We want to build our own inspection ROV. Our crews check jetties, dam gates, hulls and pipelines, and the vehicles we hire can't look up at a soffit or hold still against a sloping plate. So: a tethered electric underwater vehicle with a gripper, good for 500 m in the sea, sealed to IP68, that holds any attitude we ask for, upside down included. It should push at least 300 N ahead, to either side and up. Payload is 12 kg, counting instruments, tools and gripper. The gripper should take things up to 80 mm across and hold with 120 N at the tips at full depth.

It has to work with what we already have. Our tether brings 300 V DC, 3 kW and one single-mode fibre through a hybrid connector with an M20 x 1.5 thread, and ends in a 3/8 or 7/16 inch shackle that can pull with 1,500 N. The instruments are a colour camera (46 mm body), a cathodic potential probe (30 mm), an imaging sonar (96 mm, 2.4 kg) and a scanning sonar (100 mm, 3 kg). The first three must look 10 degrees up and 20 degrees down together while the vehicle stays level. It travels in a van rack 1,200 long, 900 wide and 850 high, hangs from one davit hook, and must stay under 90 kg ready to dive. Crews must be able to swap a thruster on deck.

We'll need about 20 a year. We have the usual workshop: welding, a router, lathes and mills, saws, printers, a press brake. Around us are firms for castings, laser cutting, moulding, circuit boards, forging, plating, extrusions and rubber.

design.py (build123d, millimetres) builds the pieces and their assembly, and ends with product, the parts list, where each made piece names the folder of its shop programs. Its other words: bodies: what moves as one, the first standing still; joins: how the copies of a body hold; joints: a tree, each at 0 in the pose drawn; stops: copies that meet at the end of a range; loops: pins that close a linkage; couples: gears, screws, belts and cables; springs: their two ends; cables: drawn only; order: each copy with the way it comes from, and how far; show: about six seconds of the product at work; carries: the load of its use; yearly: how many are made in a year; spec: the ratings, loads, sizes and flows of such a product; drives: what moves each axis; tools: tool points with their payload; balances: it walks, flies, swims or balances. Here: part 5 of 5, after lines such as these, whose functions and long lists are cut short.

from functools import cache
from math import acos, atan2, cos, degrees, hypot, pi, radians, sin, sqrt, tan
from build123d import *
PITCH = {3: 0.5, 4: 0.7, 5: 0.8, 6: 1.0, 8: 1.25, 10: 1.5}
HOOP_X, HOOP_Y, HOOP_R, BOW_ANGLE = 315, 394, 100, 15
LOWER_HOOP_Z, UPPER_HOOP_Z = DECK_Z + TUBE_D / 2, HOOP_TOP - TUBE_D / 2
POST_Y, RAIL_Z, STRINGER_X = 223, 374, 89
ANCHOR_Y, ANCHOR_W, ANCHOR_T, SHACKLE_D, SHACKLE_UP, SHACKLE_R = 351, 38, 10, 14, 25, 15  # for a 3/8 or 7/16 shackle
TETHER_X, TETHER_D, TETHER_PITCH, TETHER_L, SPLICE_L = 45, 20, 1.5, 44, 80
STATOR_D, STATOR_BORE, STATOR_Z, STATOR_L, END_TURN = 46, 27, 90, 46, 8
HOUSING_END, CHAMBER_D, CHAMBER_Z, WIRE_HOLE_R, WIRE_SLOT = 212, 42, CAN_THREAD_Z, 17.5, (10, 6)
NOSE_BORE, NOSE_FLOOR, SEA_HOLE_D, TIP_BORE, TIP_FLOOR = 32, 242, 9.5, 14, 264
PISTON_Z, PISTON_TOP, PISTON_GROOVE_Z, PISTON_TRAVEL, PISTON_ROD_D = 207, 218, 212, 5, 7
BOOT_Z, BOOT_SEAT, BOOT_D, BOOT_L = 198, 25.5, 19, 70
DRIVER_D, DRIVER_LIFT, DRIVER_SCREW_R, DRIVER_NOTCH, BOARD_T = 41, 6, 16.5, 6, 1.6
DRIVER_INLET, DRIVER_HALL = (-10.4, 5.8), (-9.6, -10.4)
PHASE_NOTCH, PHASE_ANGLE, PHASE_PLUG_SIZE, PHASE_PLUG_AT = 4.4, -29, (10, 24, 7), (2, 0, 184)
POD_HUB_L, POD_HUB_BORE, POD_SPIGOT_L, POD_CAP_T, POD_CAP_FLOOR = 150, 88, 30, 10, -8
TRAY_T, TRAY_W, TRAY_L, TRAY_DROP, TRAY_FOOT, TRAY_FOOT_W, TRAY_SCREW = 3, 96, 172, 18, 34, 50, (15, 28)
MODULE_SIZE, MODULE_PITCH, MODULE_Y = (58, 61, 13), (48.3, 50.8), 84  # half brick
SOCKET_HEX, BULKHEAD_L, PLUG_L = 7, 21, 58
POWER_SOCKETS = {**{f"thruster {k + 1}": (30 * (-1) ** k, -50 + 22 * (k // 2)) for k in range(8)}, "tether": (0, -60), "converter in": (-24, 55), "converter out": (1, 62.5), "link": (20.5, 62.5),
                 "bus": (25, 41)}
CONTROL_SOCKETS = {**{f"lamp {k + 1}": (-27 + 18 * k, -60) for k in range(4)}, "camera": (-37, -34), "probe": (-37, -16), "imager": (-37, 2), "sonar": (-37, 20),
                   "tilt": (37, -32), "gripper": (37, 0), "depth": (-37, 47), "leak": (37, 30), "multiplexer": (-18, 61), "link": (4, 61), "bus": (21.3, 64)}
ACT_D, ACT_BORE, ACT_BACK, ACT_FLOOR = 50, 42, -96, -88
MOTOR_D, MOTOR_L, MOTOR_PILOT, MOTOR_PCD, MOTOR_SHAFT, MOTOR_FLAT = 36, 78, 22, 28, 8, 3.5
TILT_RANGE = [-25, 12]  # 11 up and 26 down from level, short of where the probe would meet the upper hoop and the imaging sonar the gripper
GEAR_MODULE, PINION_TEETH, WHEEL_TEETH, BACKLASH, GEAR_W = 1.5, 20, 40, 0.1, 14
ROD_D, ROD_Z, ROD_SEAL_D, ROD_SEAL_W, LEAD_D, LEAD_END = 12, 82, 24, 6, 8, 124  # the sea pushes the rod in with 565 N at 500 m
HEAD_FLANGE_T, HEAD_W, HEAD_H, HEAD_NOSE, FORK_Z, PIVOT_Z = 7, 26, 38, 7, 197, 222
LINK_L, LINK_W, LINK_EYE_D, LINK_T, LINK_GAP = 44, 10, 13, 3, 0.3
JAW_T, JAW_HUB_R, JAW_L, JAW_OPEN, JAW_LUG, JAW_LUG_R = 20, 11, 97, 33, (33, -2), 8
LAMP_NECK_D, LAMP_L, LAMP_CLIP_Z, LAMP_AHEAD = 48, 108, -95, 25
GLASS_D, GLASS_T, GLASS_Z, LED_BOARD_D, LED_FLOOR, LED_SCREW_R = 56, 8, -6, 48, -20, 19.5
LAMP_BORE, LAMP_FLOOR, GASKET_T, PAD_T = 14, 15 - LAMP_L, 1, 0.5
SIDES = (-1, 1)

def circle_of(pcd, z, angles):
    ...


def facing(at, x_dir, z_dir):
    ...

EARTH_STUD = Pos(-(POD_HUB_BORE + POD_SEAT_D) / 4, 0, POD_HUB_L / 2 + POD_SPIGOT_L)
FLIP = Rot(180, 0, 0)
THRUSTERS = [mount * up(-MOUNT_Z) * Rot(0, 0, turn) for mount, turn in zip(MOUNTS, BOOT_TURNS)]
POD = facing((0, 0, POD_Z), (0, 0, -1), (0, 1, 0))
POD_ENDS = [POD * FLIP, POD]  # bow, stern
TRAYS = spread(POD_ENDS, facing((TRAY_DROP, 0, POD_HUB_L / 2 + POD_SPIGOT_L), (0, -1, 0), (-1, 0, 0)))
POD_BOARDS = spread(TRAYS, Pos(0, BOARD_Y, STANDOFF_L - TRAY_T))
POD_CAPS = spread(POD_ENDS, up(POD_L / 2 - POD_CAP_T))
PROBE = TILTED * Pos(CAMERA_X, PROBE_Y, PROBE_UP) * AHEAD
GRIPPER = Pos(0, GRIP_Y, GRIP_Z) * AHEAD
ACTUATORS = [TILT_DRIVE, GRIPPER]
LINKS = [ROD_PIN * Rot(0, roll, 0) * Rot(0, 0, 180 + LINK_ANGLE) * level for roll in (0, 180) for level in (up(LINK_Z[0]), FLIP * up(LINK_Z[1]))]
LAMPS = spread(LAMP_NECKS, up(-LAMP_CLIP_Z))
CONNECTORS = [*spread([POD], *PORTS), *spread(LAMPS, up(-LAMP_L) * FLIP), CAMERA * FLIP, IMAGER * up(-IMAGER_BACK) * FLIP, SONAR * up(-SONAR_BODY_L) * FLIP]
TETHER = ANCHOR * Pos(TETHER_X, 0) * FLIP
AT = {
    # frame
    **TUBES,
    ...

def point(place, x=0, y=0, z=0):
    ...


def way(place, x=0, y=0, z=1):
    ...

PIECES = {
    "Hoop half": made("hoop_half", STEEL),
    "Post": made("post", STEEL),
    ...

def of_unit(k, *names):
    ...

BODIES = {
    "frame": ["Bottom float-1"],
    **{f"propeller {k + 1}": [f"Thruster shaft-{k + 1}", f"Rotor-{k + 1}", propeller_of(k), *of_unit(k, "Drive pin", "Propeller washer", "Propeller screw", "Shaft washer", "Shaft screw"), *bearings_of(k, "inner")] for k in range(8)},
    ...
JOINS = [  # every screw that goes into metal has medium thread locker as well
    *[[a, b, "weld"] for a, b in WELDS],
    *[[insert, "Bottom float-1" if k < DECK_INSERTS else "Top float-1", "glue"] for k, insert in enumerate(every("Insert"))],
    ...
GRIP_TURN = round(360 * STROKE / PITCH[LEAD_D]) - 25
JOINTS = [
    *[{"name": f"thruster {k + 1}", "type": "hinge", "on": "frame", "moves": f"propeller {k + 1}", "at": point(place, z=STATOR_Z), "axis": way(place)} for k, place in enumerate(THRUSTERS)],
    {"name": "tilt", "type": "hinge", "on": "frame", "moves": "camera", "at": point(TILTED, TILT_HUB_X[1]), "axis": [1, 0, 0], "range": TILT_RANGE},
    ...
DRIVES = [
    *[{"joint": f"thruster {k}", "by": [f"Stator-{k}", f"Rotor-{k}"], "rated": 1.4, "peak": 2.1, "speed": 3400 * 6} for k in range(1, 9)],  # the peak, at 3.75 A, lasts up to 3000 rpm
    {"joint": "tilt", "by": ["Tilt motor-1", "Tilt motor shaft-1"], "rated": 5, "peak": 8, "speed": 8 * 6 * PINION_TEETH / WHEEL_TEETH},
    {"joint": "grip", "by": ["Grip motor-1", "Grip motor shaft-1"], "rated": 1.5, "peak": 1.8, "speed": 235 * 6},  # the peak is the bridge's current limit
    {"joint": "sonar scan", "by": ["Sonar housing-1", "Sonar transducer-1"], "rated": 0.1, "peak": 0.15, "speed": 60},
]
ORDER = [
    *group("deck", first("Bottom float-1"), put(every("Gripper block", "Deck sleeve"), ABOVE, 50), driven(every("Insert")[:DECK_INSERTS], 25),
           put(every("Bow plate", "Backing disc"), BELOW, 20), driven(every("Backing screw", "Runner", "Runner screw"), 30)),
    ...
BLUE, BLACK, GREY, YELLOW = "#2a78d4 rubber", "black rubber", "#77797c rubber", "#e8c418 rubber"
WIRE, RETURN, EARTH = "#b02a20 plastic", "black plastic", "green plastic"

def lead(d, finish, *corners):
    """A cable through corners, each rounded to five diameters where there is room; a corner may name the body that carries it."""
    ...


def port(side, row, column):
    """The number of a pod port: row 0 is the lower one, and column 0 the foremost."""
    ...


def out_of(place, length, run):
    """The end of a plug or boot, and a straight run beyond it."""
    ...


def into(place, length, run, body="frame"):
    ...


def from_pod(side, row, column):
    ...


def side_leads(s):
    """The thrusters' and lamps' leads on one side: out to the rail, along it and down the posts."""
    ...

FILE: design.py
def pod_wire(side, row, column, end, socket):
    """From a port's inner end along the hub's bore, and down to a socket of the bow (0) or stern (1) board."""
    place, board = CONNECTORS[port(side, row, column)], POD_BOARDS[end]
    x, y = (CONTROL_SOCKETS, POWER_SOCKETS)[end][socket]
    lane = point(POD_ENDS[end], -20 + 6 * row, side * (4 + 3 * column) * (1 - 2 * end), POD_HUB_L / 2 + 10)
    return lead(3, WIRE, point(place, z=-13), point(place, z=-48), lane, point(board, x, y, 36), point(board, x, y, BOARD_T))


def on_board(end, socket, z):
    return point(POD_BOARDS[end], *(CONTROL_SOCKETS, POWER_SOCKETS)[end][socket], z)


def module_leads(end, socket, pitch):
    """Plus and return, from a socket through the tray's slot to the module under it."""
    tray, board, slot = TRAYS[end], POD_BOARDS[end], TRAY_L - 10
    x, y = (CONTROL_SOCKETS, POWER_SOCKETS)[end][socket]
    return [lead(1.3, finish, point(board, x + dx, y, BOARD_T), point(board, x + dx, y, 28), point(tray, 0.8 * (x + dx), slot, 35), point(tray, 0.8 * (x + dx), slot, -11),
                 point(tray, 0.8 * (x + dx), MODULE_Y + MODULE_SIZE[1] / 2, -11)) for dx, finish in ((-pitch / 2, WIRE), (pitch / 2, RETURN))]


def thruster_wires(place):
    """The phases, each side of their plug, as a flat PTFE cable that reaches 15 out of the housing; the Hall sensors' 3.3 V leads; and the socket's pigtail."""
    coil, board, notch = STATOR_Z + STATOR_L + END_TURN, CHAMBER_Z + DRIVER_LIFT, 1.4 - DRIVER_D / 2
    plug, half, riser = place * Pos(*PHASE_PLUG_AT), PHASE_PLUG_SIZE[1] / 2, place * circle_of(DRIVER_D - 2, board, [PHASE_ANGLE])[0]
    return [lead(1.3, WIRE, point(place, WIRE_HOLE_R, -2, coil), point(place, WIRE_HOLE_R, -2, CHAMBER_Z + 0.5), point(riser, z=-3), point(riser, z=28),
                 point(plug, 0, -half - 6.5, 13), point(plug, 0, -half - 6.5), point(plug, 0, -half)),
            lead(1.3, WIRE, point(plug, 0, half), point(plug, 0, half + 7), point(place, WIRE_HOLE_R - 3, half, PHASE_PLUG_AT[2]), point(place, WIRE_HOLE_R, 0, PHASE_PLUG_AT[2]),
                 point(place, WIRE_HOLE_R, 0, board + BOARD_T)),
            lead(2, WIRE, point(place, notch, 0, coil), point(place, notch, 0, board + 18), point(place, *DRIVER_HALL, board + 18), point(place, *DRIVER_HALL, board + BOARD_T)),
            lead(3, WIRE, point(place, BOOT_SEAT - 5, 0, BOOT_Z), point(place, 14, 0, BOOT_Z), point(place, *DRIVER_INLET, BOOT_Z), point(place, *DRIVER_INLET, board + BOARD_T))]


def tie(place, r, reach):
    """A cable tie round a tube (the place's z) and the leads on its +x side."""
    loop = [(-r, 0), (-r, r), (reach, r), (reach, -r), (-r, -r), (-r, -0.1)]
    return lead(2, BLACK, *[point(place, x, y) for x, y in loop])


CABLES = [
    *side_leads(-1), *side_leads(1),
    lead(7, BLACK, *from_pod(-1, 0, 0), (-150, 10, 250), (-70, 10, 260), *into(CONNECTORS[25], PLUG_L, 35, "camera")),
    lead(6, BLACK, *from_pod(-1, 1, 0), (-175, -130, 330), (-120, -215, 385), *into(CONNECTORS[24], PLUG_L, 35, "camera")),
    lead(5, BLACK, *from_pod(-1, 1, 1), (-190, -120, 345), (-140, -200, 415), *into(PROBE * FLIP, 50, 30, "camera")),
    lead(6, BLACK, *from_pod(-1, 0, 1), (-280, 100, RAIL_Z - 22), (-280, 192, RAIL_Z - 22), (-284, 192, 66), (-235, 100, 66), (-120, 15, 66), (0, -50, 90), *into(AT["Penetrator"][1], 22, 70)),
    lead(5, BLACK, *from_pod(1, 1, 0), (235, -120, 330), *into(AT["Penetrator"][0], 22, 35)),
    lead(7, BLACK, *from_pod(1, 1, 1), (200, 0, 340), *into(CONNECTORS[26], PLUG_L, 70)),
    lead(14, YELLOW, *out_of(CONNECTORS[port(1, 0, 1)], PLUG_L, 60), (130, 150, 275), (TETHER_X - 4, ANCHOR_Y, 275), point(TETHER, -4, 0, SPLICE_L)),
    lead(6, YELLOW, *out_of(CONNECTORS[port(1, 0, 0)], PLUG_L, 80), (130, 150, 258), (TETHER_X + 7, ANCHOR_Y, 258), point(TETHER, 7, 0, SPLICE_L)),
    lead(2, EARTH, point(CONNECTORS[port(1, 0, 1)], z=-13), point(CONNECTORS[port(1, 0, 1)], z=-45), point(POD, -30, 0, 70), point(POD * EARTH_STUD, 21, 0, 14), point(POD * EARTH_STUD, z=14),
         point(POD * EARTH_STUD, z=4.8)),
    lead(1.5, WIRE, point(AT["Leak probe"][0], z=3), point(TRAYS[0], 0, 30, -28), point(TRAYS[0], 16, TRAY_L - 10, -22), point(TRAYS[0], 16, TRAY_L - 10, 32), on_board(0, "leak", 25), on_board(0, "leak", BOARD_T)),
    *[pod_wire(s, row, column, 1, f"thruster {first_one + (s + 1) // 2}") for s in SIDES for row, column, first_one in ((0, 3, 1), (0, 4, 3), (1, 3, 5), (1, 4, 7))],
    *[pod_wire(s, row, 2, 0, f"lamp {1 + 2 * row + (s + 1) // 2}") for s in SIDES for row in (0, 1)],
    *[pod_wire(*at, 0, socket) for socket, at in (("imager", (-1, 0, 0)), ("camera", (-1, 1, 0)), ("probe", (-1, 1, 1)), ("gripper", (-1, 0, 1)), ("tilt", (1, 1, 0)), ("sonar", (1, 1, 1)))],
    pod_wire(1, 0, 1, 1, "tether"),
    lead(2, YELLOW, point(CONNECTORS[port(1, 0, 0)], z=-13), point(CONNECTORS[port(1, 0, 0)], z=-50), point(TRAYS[0], 0, 0, 45), point(TRAYS[0], 0, TRAY_L - 10, 45),
         point(TRAYS[0], 0, TRAY_L - 10, -9), point(TRAYS[0], 0, MODULE_Y + MODULE_SIZE[1] / 2, -9)),
    *module_leads(0, "multiplexer", 4), *module_leads(1, "converter in", 7.62), *module_leads(1, "converter out", -5.08),
    *[lead(d, WIRE, on_board(1, socket, BOARD_T), on_board(1, socket, z), on_board(0, socket, z), on_board(0, socket, BOARD_T)) for socket, d, z in (("link", 4, 42), ("bus", 3, 36))],
    lead(2, WIRE, point(POD_CAPS[0], z=POD_CAP_T - 18), point(POD_CAPS[0], z=-40), point(POD_CAPS[0], -44, 0, -40), point(POD_CAPS[0], -44, 0, -160),  # its loop lets the cap come 180 off
         point(POD_CAPS[0], -40, 24, -160), on_board(0, "depth", 35), on_board(0, "depth", BOARD_T)),
    *[wire for place in THRUSTERS for wire in thruster_wires(place)],
    *[lead(3, WIRE, point(place, z=13 - LAMP_L), point(place, z=LED_FLOOR + PAD_T)) for place in LAMPS],
    *[lead(1.5, finish, point(place, x, 0, ACT_BACK + 6), point(place, x, 0, -MOTOR_L)) for place in ACTUATORS for x, finish in ((-2, WIRE), (2, RETURN))],
    *[tie(facing((s * HOOP_X, y, RAIL_Z), (-s, 0, 0), (0, 1, 0)), 15, 35) for s in SIDES for y in (-120, -45, 30, 130)],
    *[tie(facing((s * HOOP_X, y, UPPER_HOOP_Z), (-s, 0, -1.5), (0, 1, 0)), 14, 44) for s in SIDES for y in (-110, 16, 50)],
    *[tie(facing((s * HOOP_X, y, LOWER_HOOP_Z), (-s, 0, 1.1), (0, 1, 0)), 13.3, 35) for s in SIDES for y in (-45, 170)],
    *[tie(facing((s * HOOP_X, POST_Y, z), (-s, -0.8, 0), (0, 0, 1)), 15, 46) for s in SIDES for z in (135, 245, 290)],
    *[tie(facing((s * HOOP_X, -POST_Y, 230), (-s, 0.9, 0), (0, 0, 1)), 15, 34) for s in SIDES],
]

SPIN = 1440
product = {
    "name": "Eight-thruster inspection ROV with gripper",
    "yearly": 20,
    "pieces": PIECES,
    "bodies": BODIES,
    "joins": JOINS,
    "joints": JOINTS,
    "couples": [{"follows": "rod", "drive": "grip", "ratio": PITCH[LEAD_D] / 360, "between": ["Push rod-1", "Lead screw-1"]},
                {"follows": "tilt motor", "drive": "tilt", "ratio": -WHEEL_TEETH / PINION_TEETH, "between": ["Tilt pinion-1", "Tilt wheel-1"]}],
    "stops": [*[{"joint": f"compensator {k + 1}", "at": end * PISTON_TRAVEL, "between": of_unit(k, name, "Nose")} for k in range(8) for end, name in ((-1, "Piston washer"), (1, "Piston"))],
              *[{"joint": "tilt", "at": end, "between": ["Stop pin-1", "Tilt cradle-1"]} for end in TILT_RANGE]],
    "springs": [{"copy": f"Piston spring-{k + 1}", "from": ["frame", point(place, z=NOSE_FLOOR)], "to": [f"piston {k + 1}", point(place, z=PISTON_TOP)]} for k, place in enumerate(THRUSTERS)],
    "loops": [{"between": [f"link {k + 1}", ("starboard jaw", "port jaw")[k // 2]], "at": point(place, LINK_L, 0, LINK_T / 2), "axis": [0, 0, 1]} for k, place in enumerate(LINKS)],
    "drives": DRIVES,
    "tools": [{"on": "Jaw head-1", "at": point(GRIPPER, z=PIVOT_Z + JAW_L / 2), "payload_kg": 12}],
    "balances": True,
    # Supply: 300 V DC, 10 A, from the surface through the tether connector to the power board. The surface unit holds the stop button, which opens
    #   the DC contactor, and the insulation trip; bleed resistors on the power board then empty the rail, and a watchdog zeroes thrust when the link is lost.
    # 300 V rail: eight 5 A fuses on the power board, each by a blue lead to one thruster's driver board (750 W, 2.5 A), which feeds the stator's phases
    #   and reads its Hall sensors. Each driver limits its current to 3.75 A and reports it, and the controller keeps the sum under the tether's 3 kW.
    # 15 V rail, 0.4 A, on the 300 V return: an isolating module on the power board, fed from the 24 V, with a fuse and a blocking diode for each thruster's gates and logic.
    #   The blue leads bring it, and the RS-485 pair, which comes by the bus lead from an isolating transceiver on the control board.
    #   Each lead's pair passes two 850 V current blockers, and a diode array clamps the shared pair: 300 V in a cut lead takes only that thruster off the bus.
    # 24 V rail, 12 A, isolated from the 300 V: the converter under the stern tray, by the link lead to the control board. From there: tilt gearmotor (0.6 A)
    #   and its encoder on one bridge, gripper gearmotor (2.4 A, limited to 2.9 A) and its encoder on the other, four lamps (0.55 A each) on four dimmers, and ports for camera,
    #   imaging sonar, scanning sonar and multiplexer; every outlet has its fuse or current limit. The probe goes to two analogue inputs, through 1 megohm each.
    #   The gripper's encoder slows and stops it at both ends of the stroke; on a grip the processor reads the bridge's current and cuts it after 50 ms at the limit, and the screw holds.
    # 5 V and 3.3 V: regulators on the control board, for processor, attitude sensor, compass, depth sensor and leak probe. The tether's fibre ends at the multiplexer.
    # Earth: the rail floats, and the main fuse is in the surface unit. The tether's earth core goes to the frame by its connector's shell and to a stud of its own
    #   on the pod's hub; each thruster is bonded by its lead's screen, and the anodes by their tabs. A lead of several cores is drawn as one cable
    "cables": CABLES,
    "order": ORDER,
    "show": [
        {"light": True, "move": {**{f"thruster {k}": SPIN for k in range(1, 5)}, "tilt": TILT_RANGE[0], "sonar scan": 90}, "seconds": 1.5},
        {"move": {**{f"thruster {k}": 2 * SPIN if k < 5 else SPIN for k in range(1, 9)}, "tilt": TILT_RANGE[1], "sonar scan": 180}, "seconds": 1.5},
        {"move": {**{f"thruster {k}": 2.5 * SPIN if k < 5 else 1.5 * SPIN for k in range(1, 9)}, "grip": GRIP_TURN, "sonar scan": 300}, "seconds": 2},
        {"move": {**{f"thruster {k}": SPIN if k < 5 else 0 for k in range(1, 9)}, "tilt": 0, "sonar scan": 360}, "seconds": 1},
    ],
    "carries": [{"on": ["Lifting eye-1"], "newtons": 1770, "way": [0, 0, 1]}],  # twice the weight of the 90 kg allowed
    "spec": {"grams": 74000, "volts": 300, "watts": 3000, "ip": 68,
             "loads": [{"on": "Anchor lug-1", "newtons": 1500, "way": [0, 1, 0]}, {"on": "Motor can-5", "newtons": 230, "way": way(THRUSTERS[4])}],
             "work": [{"drive": "grip", "by": "motor", "out": "rod", "travel": 23, "newtons": 880 + 565, "rated": 1500}]},  # the grip, and the sea on the rod at 500 m
}
